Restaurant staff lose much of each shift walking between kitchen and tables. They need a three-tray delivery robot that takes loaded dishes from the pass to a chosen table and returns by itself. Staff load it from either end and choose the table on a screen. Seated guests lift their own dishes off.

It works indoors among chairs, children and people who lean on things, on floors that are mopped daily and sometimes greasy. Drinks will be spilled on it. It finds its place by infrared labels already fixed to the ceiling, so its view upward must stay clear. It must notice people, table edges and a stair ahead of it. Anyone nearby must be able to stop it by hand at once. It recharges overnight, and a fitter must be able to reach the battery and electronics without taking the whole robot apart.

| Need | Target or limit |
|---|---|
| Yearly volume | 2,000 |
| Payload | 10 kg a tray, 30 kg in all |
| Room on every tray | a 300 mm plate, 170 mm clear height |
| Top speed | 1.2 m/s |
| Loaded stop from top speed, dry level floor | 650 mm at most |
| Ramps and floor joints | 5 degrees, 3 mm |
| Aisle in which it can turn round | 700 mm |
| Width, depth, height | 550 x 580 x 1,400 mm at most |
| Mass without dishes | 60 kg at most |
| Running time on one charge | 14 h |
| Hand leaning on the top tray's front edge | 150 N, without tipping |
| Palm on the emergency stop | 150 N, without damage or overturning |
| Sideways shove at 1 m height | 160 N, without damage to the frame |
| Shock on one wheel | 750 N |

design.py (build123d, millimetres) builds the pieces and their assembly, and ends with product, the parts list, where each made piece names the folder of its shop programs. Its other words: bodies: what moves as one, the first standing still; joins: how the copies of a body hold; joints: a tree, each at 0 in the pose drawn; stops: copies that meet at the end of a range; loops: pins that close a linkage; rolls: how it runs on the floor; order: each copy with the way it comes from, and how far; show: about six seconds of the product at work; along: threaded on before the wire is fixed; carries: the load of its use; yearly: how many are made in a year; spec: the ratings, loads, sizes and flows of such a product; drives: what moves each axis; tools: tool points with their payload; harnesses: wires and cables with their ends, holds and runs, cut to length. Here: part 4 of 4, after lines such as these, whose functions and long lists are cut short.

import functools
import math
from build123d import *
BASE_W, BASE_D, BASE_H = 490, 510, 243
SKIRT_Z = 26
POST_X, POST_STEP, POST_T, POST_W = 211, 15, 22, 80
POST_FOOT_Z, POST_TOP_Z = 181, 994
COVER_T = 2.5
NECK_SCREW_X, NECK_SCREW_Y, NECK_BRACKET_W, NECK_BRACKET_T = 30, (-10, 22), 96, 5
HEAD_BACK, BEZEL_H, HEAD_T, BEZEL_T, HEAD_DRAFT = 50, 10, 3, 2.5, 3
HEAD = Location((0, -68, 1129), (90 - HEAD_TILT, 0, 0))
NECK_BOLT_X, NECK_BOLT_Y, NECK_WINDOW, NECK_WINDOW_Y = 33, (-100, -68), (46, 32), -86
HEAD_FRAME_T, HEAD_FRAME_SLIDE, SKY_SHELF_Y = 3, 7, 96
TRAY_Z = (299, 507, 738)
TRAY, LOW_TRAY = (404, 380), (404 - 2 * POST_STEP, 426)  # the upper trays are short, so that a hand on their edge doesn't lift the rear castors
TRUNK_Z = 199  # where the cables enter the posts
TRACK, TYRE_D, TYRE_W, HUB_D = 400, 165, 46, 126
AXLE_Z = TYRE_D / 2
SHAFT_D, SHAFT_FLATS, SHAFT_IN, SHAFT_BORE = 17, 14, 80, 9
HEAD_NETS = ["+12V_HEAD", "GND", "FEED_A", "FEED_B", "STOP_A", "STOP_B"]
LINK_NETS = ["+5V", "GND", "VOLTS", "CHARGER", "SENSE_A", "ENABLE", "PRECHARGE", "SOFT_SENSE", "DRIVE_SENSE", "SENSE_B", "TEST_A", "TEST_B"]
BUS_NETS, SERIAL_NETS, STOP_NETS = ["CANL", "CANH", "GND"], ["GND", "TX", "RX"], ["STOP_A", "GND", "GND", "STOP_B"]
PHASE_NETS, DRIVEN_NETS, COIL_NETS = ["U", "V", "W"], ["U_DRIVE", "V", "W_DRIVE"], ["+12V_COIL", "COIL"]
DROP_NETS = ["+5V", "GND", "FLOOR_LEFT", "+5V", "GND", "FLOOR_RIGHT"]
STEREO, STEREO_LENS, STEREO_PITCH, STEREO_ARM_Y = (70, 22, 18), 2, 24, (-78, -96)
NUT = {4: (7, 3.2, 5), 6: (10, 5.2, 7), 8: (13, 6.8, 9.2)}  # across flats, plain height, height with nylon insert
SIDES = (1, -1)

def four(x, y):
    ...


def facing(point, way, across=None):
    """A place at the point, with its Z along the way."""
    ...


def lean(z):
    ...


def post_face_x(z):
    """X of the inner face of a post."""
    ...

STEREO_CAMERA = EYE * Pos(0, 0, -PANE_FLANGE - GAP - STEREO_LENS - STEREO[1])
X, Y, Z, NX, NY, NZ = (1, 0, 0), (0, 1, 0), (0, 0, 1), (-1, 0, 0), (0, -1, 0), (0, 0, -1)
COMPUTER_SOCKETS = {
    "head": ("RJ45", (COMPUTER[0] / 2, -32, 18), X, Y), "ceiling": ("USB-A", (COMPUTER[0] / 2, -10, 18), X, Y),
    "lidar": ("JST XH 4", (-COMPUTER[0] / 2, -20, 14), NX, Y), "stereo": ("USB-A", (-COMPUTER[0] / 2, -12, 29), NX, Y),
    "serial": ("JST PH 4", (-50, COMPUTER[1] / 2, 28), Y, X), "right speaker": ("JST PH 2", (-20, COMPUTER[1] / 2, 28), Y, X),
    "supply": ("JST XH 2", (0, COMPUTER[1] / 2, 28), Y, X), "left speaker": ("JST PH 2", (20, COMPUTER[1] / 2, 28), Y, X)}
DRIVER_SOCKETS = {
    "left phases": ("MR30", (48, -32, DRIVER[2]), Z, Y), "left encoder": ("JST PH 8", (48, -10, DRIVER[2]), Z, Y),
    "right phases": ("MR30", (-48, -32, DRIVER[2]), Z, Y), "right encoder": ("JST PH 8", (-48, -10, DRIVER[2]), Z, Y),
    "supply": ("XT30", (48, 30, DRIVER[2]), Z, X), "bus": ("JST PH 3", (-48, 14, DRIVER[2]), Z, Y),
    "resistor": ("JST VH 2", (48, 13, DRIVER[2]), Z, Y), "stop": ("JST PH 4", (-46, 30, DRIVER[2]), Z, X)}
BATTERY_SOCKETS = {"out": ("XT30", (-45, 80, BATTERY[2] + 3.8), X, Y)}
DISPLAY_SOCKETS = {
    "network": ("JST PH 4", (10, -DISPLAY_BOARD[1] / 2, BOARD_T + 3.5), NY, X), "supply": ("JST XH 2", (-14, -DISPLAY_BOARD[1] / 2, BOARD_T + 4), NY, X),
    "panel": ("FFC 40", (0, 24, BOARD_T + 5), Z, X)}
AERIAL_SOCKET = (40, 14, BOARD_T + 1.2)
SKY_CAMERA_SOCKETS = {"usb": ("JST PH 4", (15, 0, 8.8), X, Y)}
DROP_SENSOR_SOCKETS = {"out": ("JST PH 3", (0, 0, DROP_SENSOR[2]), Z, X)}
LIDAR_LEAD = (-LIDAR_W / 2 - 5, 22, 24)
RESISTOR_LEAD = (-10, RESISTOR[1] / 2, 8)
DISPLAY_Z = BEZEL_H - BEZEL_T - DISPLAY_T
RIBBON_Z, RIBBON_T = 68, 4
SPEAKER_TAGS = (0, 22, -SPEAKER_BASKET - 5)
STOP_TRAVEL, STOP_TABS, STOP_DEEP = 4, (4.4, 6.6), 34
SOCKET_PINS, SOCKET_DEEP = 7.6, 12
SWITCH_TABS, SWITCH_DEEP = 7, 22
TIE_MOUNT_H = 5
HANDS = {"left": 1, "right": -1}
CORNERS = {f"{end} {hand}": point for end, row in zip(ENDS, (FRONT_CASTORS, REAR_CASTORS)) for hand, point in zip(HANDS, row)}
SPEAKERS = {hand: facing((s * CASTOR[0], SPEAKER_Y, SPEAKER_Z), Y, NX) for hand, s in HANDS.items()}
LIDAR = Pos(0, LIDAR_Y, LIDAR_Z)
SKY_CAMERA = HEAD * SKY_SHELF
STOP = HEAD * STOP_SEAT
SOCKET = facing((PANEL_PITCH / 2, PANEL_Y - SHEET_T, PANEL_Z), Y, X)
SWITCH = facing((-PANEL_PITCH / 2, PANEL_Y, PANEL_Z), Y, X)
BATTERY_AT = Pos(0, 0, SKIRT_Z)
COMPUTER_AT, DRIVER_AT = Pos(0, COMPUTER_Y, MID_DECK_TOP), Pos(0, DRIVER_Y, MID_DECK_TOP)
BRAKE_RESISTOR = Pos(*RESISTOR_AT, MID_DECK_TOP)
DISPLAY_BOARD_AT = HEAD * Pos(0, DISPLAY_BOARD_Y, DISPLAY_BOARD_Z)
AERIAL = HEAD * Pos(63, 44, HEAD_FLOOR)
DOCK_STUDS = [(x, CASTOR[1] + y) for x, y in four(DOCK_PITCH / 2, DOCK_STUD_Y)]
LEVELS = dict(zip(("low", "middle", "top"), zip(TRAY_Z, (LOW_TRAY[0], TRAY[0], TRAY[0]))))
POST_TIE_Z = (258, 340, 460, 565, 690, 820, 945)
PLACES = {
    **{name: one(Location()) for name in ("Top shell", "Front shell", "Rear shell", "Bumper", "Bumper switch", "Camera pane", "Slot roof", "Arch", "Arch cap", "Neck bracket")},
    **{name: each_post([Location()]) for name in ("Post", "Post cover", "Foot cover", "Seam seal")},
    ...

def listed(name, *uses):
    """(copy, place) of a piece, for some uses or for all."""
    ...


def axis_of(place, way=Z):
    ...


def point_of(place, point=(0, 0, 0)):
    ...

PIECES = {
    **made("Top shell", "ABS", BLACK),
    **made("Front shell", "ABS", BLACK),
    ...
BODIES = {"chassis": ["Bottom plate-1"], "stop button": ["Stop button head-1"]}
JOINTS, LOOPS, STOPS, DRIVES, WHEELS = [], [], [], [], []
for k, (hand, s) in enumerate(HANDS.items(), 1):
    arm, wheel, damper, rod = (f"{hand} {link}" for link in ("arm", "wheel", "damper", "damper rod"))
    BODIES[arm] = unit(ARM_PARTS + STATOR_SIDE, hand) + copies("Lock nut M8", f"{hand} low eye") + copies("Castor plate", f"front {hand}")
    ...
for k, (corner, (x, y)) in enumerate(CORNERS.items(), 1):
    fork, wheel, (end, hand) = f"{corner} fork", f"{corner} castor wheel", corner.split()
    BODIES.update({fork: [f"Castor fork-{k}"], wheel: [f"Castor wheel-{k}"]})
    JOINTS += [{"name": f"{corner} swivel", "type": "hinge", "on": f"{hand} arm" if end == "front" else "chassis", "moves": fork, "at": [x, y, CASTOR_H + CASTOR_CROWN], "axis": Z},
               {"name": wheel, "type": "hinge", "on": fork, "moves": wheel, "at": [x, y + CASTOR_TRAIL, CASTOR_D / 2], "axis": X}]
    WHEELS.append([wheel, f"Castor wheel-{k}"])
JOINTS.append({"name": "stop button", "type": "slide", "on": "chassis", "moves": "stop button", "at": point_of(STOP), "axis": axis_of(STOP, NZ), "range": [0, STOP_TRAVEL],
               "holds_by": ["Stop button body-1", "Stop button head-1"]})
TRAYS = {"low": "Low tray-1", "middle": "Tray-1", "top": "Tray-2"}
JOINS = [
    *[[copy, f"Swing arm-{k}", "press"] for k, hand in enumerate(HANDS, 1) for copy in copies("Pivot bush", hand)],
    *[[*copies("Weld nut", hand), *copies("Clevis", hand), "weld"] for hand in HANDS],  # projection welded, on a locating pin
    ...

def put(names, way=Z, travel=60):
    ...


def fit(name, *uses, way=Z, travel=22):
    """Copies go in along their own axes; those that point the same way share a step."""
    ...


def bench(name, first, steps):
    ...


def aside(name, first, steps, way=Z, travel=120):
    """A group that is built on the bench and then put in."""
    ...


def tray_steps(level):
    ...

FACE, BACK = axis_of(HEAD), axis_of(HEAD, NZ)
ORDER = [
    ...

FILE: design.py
    *put("Bumper-1", NY, 80), *fit("Bumper collar", travel=10), *fit("Button screw M4x8", "bumper"),
    *put("Rear shell-1", Y, 300), *fit("Shell screw", "rear"),
    *aside("top shell", ["Top shell-1"], fit("Post seal", way=NZ, travel=80) + put("Camera pane-1", Y, 20) + fit("Seam seal", way=NZ), Z, 850), *fit("Button screw M4x8", "shell"), *fit("Top plug"),
    *aside("arch", ["Arch-1"], put("Neck bracket-1") + fit("Cap screw M4x10", "neck") + fit("Tie mount", "arch", "neck")), *fit("Cap screw M4x12"),
    *put("Arch cap-1", Z, 120), *fit("Cover screw", "cap", travel=70),
    *aside("head shell", ["Head shell-1"], fit("Aerial") + put(["Stop button body-1", "Stop button head-1"], axis_of(STOP))
           + [{"put": [f"Stop button {part}-1"], "path": [axis_of(STOP, (0, 0, -14)), axis_of(HEAD, (0, 0, 100))]} for part in ("nut", "contacts")], FACE),
    bench("head frame", ["Head frame-1"], fit("Standoff M3x8", way=NZ) + fit("Ceiling camera") + fit("Button screw M3x6", "ceiling")
          + fit("Display board") + fit("Button screw M3x6", "display") + fit("Tie mount", "head")),
    {"put": ["@head frame"], "path": [axis_of(HEAD, (0, -HEAD_FRAME_SLIDE, 2.5)), axis_of(HEAD, (0, 0, 120))]},  # it slides up, and the lens enters its hole
    *fit("Cap screw M4x10", "head"), *fit("Sky window"), *fit("Lens sleeve"),
    *fit("Foot cover", way=X, travel=60), *fit("Post cover", way=X, travel=60), *fit("Cover screw", "left", "right"),
    *aside("screen", ["Bezel-1"], put("Display-1", BACK) + put("Display tape-1", BACK) + put("Display bracket-1", BACK) + fit("Display screw"), FACE),
    *fit("Head screw", travel=60),
    *tray_steps("low"), *tray_steps("middle"), *tray_steps("top"),
    *fit("Dinner plate"), *fit("Dish cover"),
]

# Wiring
#   48 V, 10 A fuse: battery > power board > two 100 V MOSFET switches in series, with precharge, each read back > servo driver (6.7 A rated, 12.5 A peak)
#   48 V, 2 A slow fuse: three converters; the main switch works their on-off pins, and carries 1 mA
#   54.6 V, 4 A fuse: charging socket or dock contacts > blocking diodes > battery (2 A)
#   12 V, 1.7 A, 2.5 A fuse: computer, which feeds the lidar, both cameras (USB) and both loudspeakers; the stop channels
#   12 V, 0.07 A, 0.5 A fuse: both brake relays
#   12 V, 0.7 A, 1.5 A fuse: display board and display, by the right post
#   5 V, 0.15 A, 0.5 A fuse: input board with the inertial unit, the bumper switch and both drop sensors; a broken lead stops the robot as a touch or a drop does
#   Each hub motor: three phases, encoder and Hall sensors in one sleeve from its hollow shaft; the phases pass its brake board on their way to the servo driver
#   Brake boards: the relays pull only while both drive switches are on. Dropped, they short the motors through 0.22 ohm a phase (about 240 N for each m/s),
#     so the loaded robot creeps down a 1:12 ramp at 0.2 m/s, and can still be pushed aside
#   Brake resistor: the driver's chopper switches it on at 57 V (5.7 A, 325 W) when the full pack takes no charge; a loaded stop gives 60 J
#   Stop button: two channels by the right post, each with its own NC contact, feed, stop input of the driver, timer, drive switch and read-back.
#     Either brakes at once whatever the bus commands, and 1.15 s later cuts the drives and drops the brake relays. The input board pulls each feed low in turn
#     for 0.3 ms, ten times a second, to find shorts, and doesn't restart unless both channels have opened
#   The driver is set to 1.2 m/s at most, 0.6 m/s2 in starting and 1.3 m/s2 in a stop (0.92 s, 555 mm), and stops when commands cease;
#     on floor that the stereo camera hasn't seen yet it keeps to 0.3 m/s, and stops in 41 mm
#   The computer keeps to 0.9 m/s in areas marked as greasy, halves speed and its own braking downhill (the stop button still brakes at 1.3 m/s2), and never reverses unattended
#   Data: computer > serial > input board > CAN > servo driver; Ethernet to the display board and USB to the ceiling camera, by the left post


def on_board(board, ref, copy=1, **more):
    return {"board": f"{board} board-{copy}", "ref": ref, **more}


def plug(copy, place, socket):
    kind, mouth, out, row = socket
    return {"on": copy, "by": kind, "at": point_of(place, mouth), "out": axis_of(place, out), "row": axis_of(place, row)}


def computer(socket):
    return plug("Computer-1", COMPUTER_AT, COMPUTER_SOCKETS[socket])


def driver(socket):
    return plug("Servo driver-1", DRIVER_AT, DRIVER_SOCKETS[socket])


def display_board(socket):
    return plug("Display board-1", DISPLAY_BOARD_AT, DISPLAY_SOCKETS[socket])


def wire_end(copy, by, place, point, out, pins=()):
    """A unit's own lead or its terminals; the pins stand off the point by the offsets given."""
    end = {"on": copy, "by": by, "at": point_of(place, point), "out": axis_of(place, out)}
    return {**end, "pins": {str(k): point_of(place * Pos(point), pin) for k, pin in enumerate(pins, 1)}} if pins else end


def inline(kind, place, out, mate, **more):
    """One half of a plug pair."""
    return {"by": kind, "at": point_of(place), "out": axis_of(place, out), "row": axis_of(place, X), "mates": mate, **more}


def tie(use, k, bundle):
    copy, place = listed("Tie mount", use)[k]
    return {"tie": copy, "at": point_of(place, (0, 0, TIE_MOUNT_H + bundle / 2 + 0.1)), "along": axis_of(place, Y)}


def pin_to_pin(start, end, nets, size, colours, amps):
    return [[net, f"{start}.{k}", f"{end}.{k}", f"{size} {colour}", amps] for k, (net, colour) in enumerate(zip(nets, colours.split()), 1)]


def in_head(x, y, z):
    return point_of(HEAD, (x, y, z))


def post_ties(hand, bundle):
    k = list(HANDS).index(hand)
    return {"deck": tie("top deck", k, bundle), **{f"post{n}": tie(f"{hand} post", n, bundle) for n in range(len(POST_TIE_Z))},
            **{use: {**tie(use, k, bundle), "after": "@arch"} for use in ("arch", "neck")}}


def up_the_post(s):
    """From tie to tie; the slack lies sideways in the channel."""
    run = ["post0"]
    for n, (low, high) in enumerate(zip(POST_TIE_Z, POST_TIE_Z[1:]), 1):
        start, middle, end = (Vector(s * (post_face_x(z) + POST_T / 2 + 1), 0, z) for z in (low, (low + high) / 2, high))
        run += [round((end - start).length + 3), list(middle + Vector(0, 11, 0)), f"post{n}"]
    return run


def motor_harness(k, hand, s):
    phases, signals = PHASE_NETS, ["+5V", "GND", "A", "B", "HALL_U", "HALL_V", "HALL_W", "NTC"]
    pins = [place.position for place in (*PolarLocations(1.4, len(phases)), *PolarLocations(3.2, len(signals)))]
    colours = "red black white grey yellow green blue brown".split()
    return {"name": f"{hand.title()} motor", "after": "@electronics",
            "ends": {"motor": wire_end(f"Motor shaft-{k + 1}", "lead", PLACES["Motor shaft"][hand][0], (0, 0, -SHAFT_IN), NZ, pins),
                     "phases": on_board("Brake", "J1", k + 1), "encoder": driver(f"{hand} encoder")},
            "holds": {"lid": tie("lid", k, 6.8), "fork": {"at": [s * 80, -32, 180], "along": [-s * 0.1, 0.6, 0.8]}},
            "runs": [{"via": ["motor", 86, [s * 98, -8, 74], [s * 84, -34, 79], "lid", 85, [s * 82, -42, 140], "fork"], "cover": "sleeve"},
                     ["fork", 60, [s * 86, -14, 186], "phases"], ["fork", 110, [s * 66, -4, 204], [s * 52, 20, 192], "encoder"]],
            "wires": pin_to_pin("motor", "phases", phases, "AWG18 silicone", "yellow green blue", 7)
            + [[net, f"motor.{n + len(phases)}", f"encoder.{n}", f"AWG28 silicone {colour}", 0.05] for n, (net, colour) in enumerate(zip(signals, colours), 1)]}

def phase_harness(k, hand, s):
    return {"name": f"{hand.title()} phases", "after": "@electronics", "ends": {"brake": on_board("Brake", "J2", k + 1), "driver": driver(f"{hand} phases")},
            "runs": [["brake", 90, [s * 84, 7, 184], [s * 64, 4, 193], "driver"]],
            "wires": pin_to_pin("brake", "driver", DRIVEN_NETS, "AWG18 silicone", "yellow green blue", 7)}


def relay_harness(k, hand, s):
    return {"name": f"{hand.title()} brake relay", "after": "@electronics", "ends": {"power": on_board("Power", f"J{10 + k}"), "brake": on_board("Brake", "J3", k + 1)},
            "runs": [{"via": ["power", 100, [s * 76, 84, 172], "brake"], "cover": "twisted"}],
            "wires": pin_to_pin("power", "brake", COIL_NETS, "AWG26", "red blue", 0.04)}


def speaker_harness(k, hand, s):
    return {"name": f"{hand.title()} loudspeaker", "after": "@electronics",
            "ends": {"audio": computer(f"{hand} speaker"), "tags": wire_end(f"Speaker-{k + 1}", "spade 2.8", SPEAKERS[hand], SPEAKER_TAGS, NZ, [(3, 0, 0), (-3, 0, 0)])},
            "holds": {"driver": tie("driver", 1 - s, 2.8), "middle": tie("deck", 4 + k, 2.8), "deck": tie("deck", k, 2.8)},
            "runs": [{"via": ["audio", 100, "driver", 100, [s * 28, 82, 164], "middle", 100, [s * 96, 76, 137], [s * 124, 98, 137], "deck", 50, "tags"], "cover": "twisted"}],
            "wires": pin_to_pin("audio", "tags", ["AUDIO+", "AUDIO-"], "AWG24", "red black", 0.6)}


def data_cables(*ends):
    """Ethernet between the first two (end, pins), and USB between the other two; its screen shares the pin of GND."""
    kinds = (("2x2x0.08 twisted-pair data cable", 3.6, (("TX+", "white", 0.02), ("TX-", "orange", 0.02), ("RX+", "grey", 0.02), ("RX-", "green", 0.02))),
             ("2x0.14 + 2x0.08 screened USB cable", 3, (("VBUS", "red", 0.4), ("D-", "white 0.08 mm2", 0.02), ("D+", "green 0.08 mm2", 0.02), ("GND", "black", 0.4))))
    return [{"kind": kind, "d": d, "from": start, "to": end, "cores": [[net, str(a), str(b), *core] for (net, *core), a, b in zip(cores, start_pins, end_pins)]}
            for (kind, d, cores), (start, start_pins), (end, end_pins) in zip(kinds, ends[::2], ends[1::2])]


BUMPER_PAIR = facing((-10, -242, 66), X, Z)
SUPPLY_PAIR, DATA_PAIR = (HEAD * Pos(x, NECK_WINDOW_Y - 2, -HEAD_BACK - NECK_BRACKET_T) for x in (-11, 10))  # in the neck's window
HEAD_WIRES = [*[(f"AWG22 {colour}", 0.7) for colour in ("yellow", "black")], *[(f"AWG24 {colour}", 0.1) for colour in ("red", "orange", "brown", "white")]]
STOP_PINS = [(x, y, 0) for x, y in sorted(four(*STOP_TABS))]  # one contact lies between 1 and 3, the other between 2 and 4
HARNESSES = [
    {"name": "Battery", "after": "@electronics",
     "ends": {"pack": {**plug("Battery-1", BATTERY_AT, BATTERY_SOCKETS["out"]), "keyed": "male half, under the deck"}, "board": on_board("Power", "J1", keyed="female half")},
     "holds": {"deck": tie("deck", 6, 5.8)},
     "runs": [["pack", 175, [-4, 86, 116], [2, 122, 116], [18, 150, 116], [44, 136, 118], "deck", 130, [97, 132, 128], [95, 132, 170], [78, 127, 180], "board"]],
     "wires": pin_to_pin("pack", "board", ["GND", "BAT"], "AWG16 silicone", "black red", 8)},
    {"name": "Drive supply", "after": "@electronics", "ends": {"board": on_board("Power", "J2", keyed="male half"), "driver": {**driver("supply"), "keyed": "blue sleeve"}},
     "runs": [["board", 85, [52, 88, 194], "driver"]],
     "wires": pin_to_pin("board", "driver", ["GND", "DRIVE"], "AWG16 silicone", "black red", 6.7)},
    {"name": "Drive stop", "after": "@electronics", "ends": {"board": on_board("Power", "J9"), "driver": driver("stop")},
     "runs": [{"via": ["board", 80, [-38, 90, 182], "driver"], "cover": "twisted"}],
     "wires": pin_to_pin("board", "driver", STOP_NETS, "AWG26", "brown black black white", 0.01)},
    {"name": "Brake resistor", "after": "@electronics",
     "ends": {"resistor": wire_end("Brake resistor-1", "lead", BRAKE_RESISTOR, RESISTOR_LEAD, Y, [(1.3, 0, 0), (-1.3, 0, 0)]), "driver": driver("resistor")},
     "holds": {"side": tie("driver", 3, 4.6)},
     "runs": [["resistor", 125, [108, -20, 142], [72, -18, 146], "side", 110, [64, 70, 166], [56, 62, 192], "driver"]],
     "wires": pin_to_pin("resistor", "driver", ["BRAKE+", "BRAKE-"], "AWG18 silicone", "white white", 1)},
    *[harness(k, hand, s) for harness in (motor_harness, phase_harness, relay_harness, speaker_harness) for k, (hand, s) in enumerate(HANDS.items())],
    {"name": "Computer supply", "after": "@electronics", "ends": {"board": on_board("Power", "J3"), "computer": computer("supply")},
     "holds": {"driver": tie("driver", 1, 3.1)},
     "runs": [["board", 90, [-12, 90, 170], "driver", 100, "computer"]],
     "wires": pin_to_pin("board", "computer", ["+12V", "GND"], "AWG22", "yellow black", 1.6)},
    {"name": "Board link", "after": "@electronics", "ends": {"power": on_board("Power", "J5"), "input": on_board("Input", "J1")},
     "holds": {"side": tie("driver", 4, 5.2)},
     "runs": [{"via": ["power", 135, [-66, 112, 178], [-63, 72, 154], "side", 145, [-70, -14, 154], [-94, -22, 168], [-114, -21, 176], "input"], "cover": "braid"}],
     "wires": pin_to_pin("power", "input", LINK_NETS, "AWG26", "red black white blue yellow green grey orange brown violet pink white", 0.15)},
    {"name": "Drive bus", "after": "@electronics", "ends": {"input": on_board("Input", "J2"), "driver": driver("bus")},
     "runs": [{"via": ["input", 135, [-97, -14, 172], [-66, 42, 180], "driver"], "cover": "twisted"}],
     "wires": pin_to_pin("input", "driver", BUS_NETS, "AWG26", "green yellow black", 0.05)},
    {"name": "Serial link", "after": "@electronics", "ends": {"input": on_board("Input", "J3"), "computer": computer("serial")},
     "runs": [{"via": ["input", 90, [-95, -59, 163], [-78, -53, 162], [-58, -42, 159], "computer"], "cover": "twisted"}],
     "wires": pin_to_pin("input", "computer", SERIAL_NETS, "AWG26", "black white blue", 0.05)},
    {"name": "Charging socket", "after": "@electronics",
     "ends": {"socket": wire_end("Charging socket-1", "solder", SOCKET, (0, 0, -SOCKET_DEEP), NZ, [(-s * SOCKET_PINS / 2, 0, 0) for s in SIDES]), "board": on_board("Power", "J6", keyed="red housing")},
     "runs": [["socket", 90, [21, 202, 136], [19, 192, 168], "board"]],
     "wires": pin_to_pin("socket", "board", ["SOCKET", "GND"], "AWG20", "red black", 2)},
    {"name": "Dock", "after": "@electronics",
     "ends": {**{pole: {"on": f"Clinch stud-{k}", "by": "ring M4", "at": [*DOCK_STUDS[k - 1], SKIRT_Z + NUT[4][1]], "out": [-s, 0, 0], "row": Z, "after": "@dock contacts"}
                 for pole, k, s in (("plus", 1, 1), ("minus", 2, -1))}, "board": on_board("Power", "J7")},
     "holds": {"fork": {"at": [0, 156, 60], "along": Z}},
     "runs": [["plus", 37, "fork"], ["minus", 37, "fork"], ["fork", 260, [14, 158, 98], [84, 146, 108], [98, 139, 132], [90, 150, 172], [64, 172, 176], "board"]],
     "wires": [["DOCK", "plus.1", "board.1", "AWG20 red", 2], ["GND", "minus.1", "board.2", "AWG20 black", 2]]},
    {"name": "Main switch", "after": "@electronics",
     "ends": {"switch": wire_end("Main switch-1", "spade 4.8", SWITCH, (0, 0, -SWITCH_DEEP), NZ, [(0, s * SWITCH_TABS / 2, 0) for s in SIDES]), "board": on_board("Power", "J8")},
     "runs": [["switch", 85, [-30, 195, 134], [-22, 192, 168], "board"]],
     "wires": [["OFF", "switch.1", "board.1", "AWG22 orange", 0.01], ["GND", "switch.2", "board.3", "AWG22 black", 0.01]]},
    {"name": "Lidar", "after": "@electronics", "ends": {"lidar": wire_end("Lidar-1", "lead", LIDAR, LIDAR_LEAD, NX), "computer": computer("lidar")},
     "holds": {"deck": tie("deck edge", 0, 3.4)},
     "runs": [["lidar", 95, [-80, -186, 128], "deck", 38, "computer"]],
     "cables": [{"kind": "4x0.14 screened cable", "d": 3.4, "from": "lidar", "to": "computer",
                 "cores": [[net, str(k), str(k), colour, 0.25] for k, (net, colour) in enumerate((("+12V", "red"), ("GND", "black"), ("SCAN", "white"), ("SETUP", "green")), 1)]}]},
    {"name": "Stereo camera", "after": "@stereo camera",
     "ends": {"camera": wire_end("Stereo camera-1", "lead", STEREO_CAMERA, (-STEREO[0] / 2, 0, 7), NX), "computer": computer("stereo")},
     "holds": {"roof": tie("roof", 0, 3.2)},
     "runs": [["camera", 95, "roof", 115, [-128, -150, 180], [-126, -126, 166], "computer"]],
     "cables": [{"kind": "USB cable", "d": 3.2, "from": "camera", "to": "computer", "amps": 0.4}]},
    {"name": "Bumper", "after": "@electronics",
     "ends": {"shell": inline("JST SM 2", BUMPER_PAIR, NZ, "Bumper switch.chassis", after="@front shell"), "input": on_board("Input", "J4")},
     "holds": {"web": tie("lidar", 0, 2), "deck": tie("deck", 2, 2)},
     "runs": [{"via": ["shell", 70, [-48, -238, 67], "web", 135, [-62, -180, 82], [-108, -172, 130], "deck", 90, [-134, -86, 158], "input"], "cover": "twisted"}],
     "wires": pin_to_pin("shell", "input", ["BUMPER", "GND"], "AWG26", "white black", 0.01)},
    {"name": "Bumper switch", "after": "@front shell",
     "ends": {"ribbon": wire_end("Bumper switch-1", "lead", Pos(0, lean(RIBBON_Z) - (BASE_D + RIBBON_T) / 2, 0), (0, 0, RIBBON_Z), NZ, [(0.6, 0, 0), (-0.6, 0, 0)]),
              "chassis": inline("JST SM 2", BUMPER_PAIR, Z, "Bumper.shell")},
     "runs": [{"via": ["ribbon", 125, [0, -250, 46], [28, -243, 44], [54, -241, 54], [34, -242, 66], "chassis"], "cover": "twisted"}],
     "wires": pin_to_pin("ribbon", "chassis", ["BUMPER", "GND"], "AWG26", "white black", 0.01)},
    {"name": "Drop sensors", "after": "@electronics",
     "ends": {**{hand: plug(*listed("Drop sensor", hand)[0], DROP_SENSOR_SOCKETS["out"]) for hand in HANDS}, "input": on_board("Input", "J5")},
     "holds": {"far": tie("deck", 7, 2.6), "middle": tie("deck", 8, 2.6), "near": tie("deck", 9, 2.6), "deck": tie("deck", 3, 3.6),
               **{f"{hand} rocker": tie(hand, 0, 2.6) for hand in HANDS}},
     "runs": [["left", 90, [150, -206, 122], [162, -184, 108], "left rocker", 68, "far", 98, [48, -140, 120], "middle", 98, [-48, -140, 120], "near", 105, [-130, -156, 120], [-148, -148, 130], "deck"],
              ["right", 90, [-130, -206, 122], [-118, -184, 108], "right rocker", 120, [-170, -170, 112], [-162, -150, 136], "deck"], ["deck", 70, [-152, -76, 162], "input"]],
     "wires": [[net, f"input.{k + 1}", f"{list(HANDS)[k // 3]}.{k % 3 + 1}", f"AWG26 silicone {colour}", 0.02] for k, (net, colour) in enumerate(zip(DROP_NETS, 2 * ["red", "black", "white"]))]},
    # The risers are plugged and tied while the base is open; their tails go through the arch as it is put on.
    {"name": "Supply and stop riser", "after": "@right post",
     "ends": {"board": on_board("Power", "J4"), "head": inline("Micro-Fit 2x3", SUPPLY_PAIR, NZ, "Head supply and stop.neck", after="@head frame")},
     "holds": {"first": tie("top deck", 2, 5), **post_ties("right", 5)},
     "runs": [{"via": ["board", 90, "first", 125, [-70, 20, 216], "deck", 140, [-184, 0, TRUNK_Z], [-206, 0, 222], *up_the_post(-1),
                       120, [-197, 0, 1000], [-178, 0, 1016], "arch", 129, [-104, 0, 1009], [-68, 0, 993], "neck", 60, [-8, 9, 1020], "head"], "cover": "braid"}],
     "wires": [[net, f"board.{k}", f"head.{k}", *wire] for k, (net, wire) in enumerate(zip(HEAD_NETS, HEAD_WIRES), 1)]},
    {"name": "Data riser", "after": "@left post",
     "ends": {"ethernet": computer("head"), "usb": computer("ceiling"), "head": inline("Micro-Fit 2x4", DATA_PAIR, NZ, "Head data.neck", after="@head frame")},
     "holds": post_ties("left", 7),
     "runs": [["ethernet", 150, [132, -120, 175], "deck"], ["usb", 125, [122, -102, 180], "deck"],
              ["deck", 170, [150, -6, 204], [184, 0, TRUNK_Z - 3], [208, 0, 220], *up_the_post(1), 120, [198, 0, 1000], [178, 0, 1018], "arch"],
              ["arch", 130, [104, 0, 1009], [68, 0, 993], "neck", 62, [6, 9, 1020], "head"]],
     "cables": data_cables(("ethernet", (1, 2, 3, 6)), ("head", (1, 2, 3, 4)), ("usb", (1, 2, 3, 4)), ("head", (5, 6, 7, 8)))},
    {"name": "Head supply and stop", "after": "@head frame",
     "ends": {"neck": inline("Micro-Fit 2x3", SUPPLY_PAIR, Z, "Supply and stop riser.head"), "display": display_board("supply"),
              "stop": wire_end("Stop button contacts-1", "flag", STOP, (0, 0, -STOP_DEEP), NX, STOP_PINS)},
     "holds": {"fork": {"at": in_head(-14, -72, -30), "along": axis_of(HEAD, Y)}, "low": tie("head", 1, 3), "high": tie("head", 3, 3)},
     "runs": [["neck", 30, "fork"], ["fork", 33, "display"], ["fork", 38, "low", 110, in_head(-40, 0, -30), "high", 95, in_head(-30, 72, -30), in_head(-8, 58, -32), "stop"]],
     "wires": [[net, f"neck.{k}", f"display.{k}" if k <= 2 else f"stop.{k - 2}", *wire] for k, (net, wire) in enumerate(zip(HEAD_NETS, HEAD_WIRES), 1)]},
    {"name": "Head data", "after": "@head frame",
     "ends": {"neck": inline("Micro-Fit 2x4", DATA_PAIR, Z, "Data riser.head"), "display": display_board("network"), "camera": plug("Ceiling camera-1", SKY_CAMERA, SKY_CAMERA_SOCKETS["usb"])},
     "holds": {"low": tie("head", 0, 3), "high": tie("head", 2, 3)},
     "runs": [["neck", 62, in_head(10, -72, -29), "display"], ["neck", 62, in_head(24, -80, -28), "low", 112, in_head(32, 0, -29), "high", 80, in_head(42, 90, -30), "camera"]],
     "cables": data_cables(("neck", (1, 2, 3, 4)), ("display", (1, 2, 3, 4)), ("neck", (5, 6, 7, 8)), ("camera", (1, 2, 3, 4)))},
    {"name": "Aerial", "after": "@head frame",
     "ends": {"aerial": wire_end("Aerial-1", "lead", AERIAL, (0, -19, 1.4), NY), "radio": {**wire_end("Display board-1", "U.FL", DISPLAY_BOARD_AT, AERIAL_SOCKET, Z), "exit": X}},
     "runs": [["aerial", 40, in_head(60, 10, -40), "radio"]],
     "cables": [{"kind": "coax", "d": 1.13, "from": "aerial", "to": "radio"}]},
    {"name": "Display", "after": "@head frame",
     "ends": {"panel": {**wire_end("Display-1", "lead", HEAD, (0, 22, DISPLAY_Z), NZ), "row": X}, "board": display_board("panel")},
     "runs": [["panel", 100, in_head(0, 8, -8), in_head(0, -18, -15), in_head(0, 8, -23), "board"]],
     "cables": [{"kind": "FFC 40-way 0.5 pitch", "from": "panel", "to": "board", "amps": 0.3}]},
]

SWIVELS = [f"{corner} swivel" for corner in CORNERS]

product = {
    "name": "Three-tray restaurant delivery robot",
    "yearly": 2000,
    "pieces": PIECES,
    "bodies": BODIES,
    "joins": JOINS,
    "joints": JOINTS,
    "loops": LOOPS,
    "stops": STOPS,
    "drives": DRIVES,
    "rolls": {"along": NY, "wheels": WHEELS},
    "tools": [{"on": TRAYS[level], "at": [0, 0, z], "payload_kg": 10} for level, (z, _) in LEVELS.items()],
    "carries": [{"on": [tray], "newtons": 100} for tray in TRAYS.values()],
    "harnesses": HARNESSES,
    "order": ORDER,
    "show": [
        {"move": {"roll": 800}, "seconds": 2.2},
        {"move": {"stop button": STOP_TRAVEL}, "seconds": 0.2},
        {"light": True, "seconds": 0.8},
        {"move": {"stop button": 0}, "seconds": 0.2},
        {"move": {"roll": 700, **{swivel: 180 for swivel in SWIVELS}}, "seconds": 0.8},
        {"move": {"roll": 0}, "seconds": 1.8},
    ],
    "spec": {"size": [BASE_W, 519, 1256], "grams": 55300, "volts": 48, "watts": 40, "run_hours": 14,
             "loads": [{"on": "Arch-1", "newtons": 160, "way": X, "at": [-POST_X + COVER_T, 0, POST_TOP_Z + 10]},  # a shove that would tip it, loaded
                       {"on": "Head shell-1", "newtons": 150, "way": axis_of(STOP, NZ), "at": point_of(STOP)},  # a palm on the stop button
                       {"on": TRAYS["top"], "newtons": 150, "way": NZ, "at": [0, 10 - TRAY[1] / 2, TRAY_Z[2]]},  # a hand leaning on a tray
                       {"on": "Motor shaft-1", "newtons": 750, "way": Z, "at": [TRACK / 2, 0, AXLE_Z]}]},  # one wheel on a sill
}
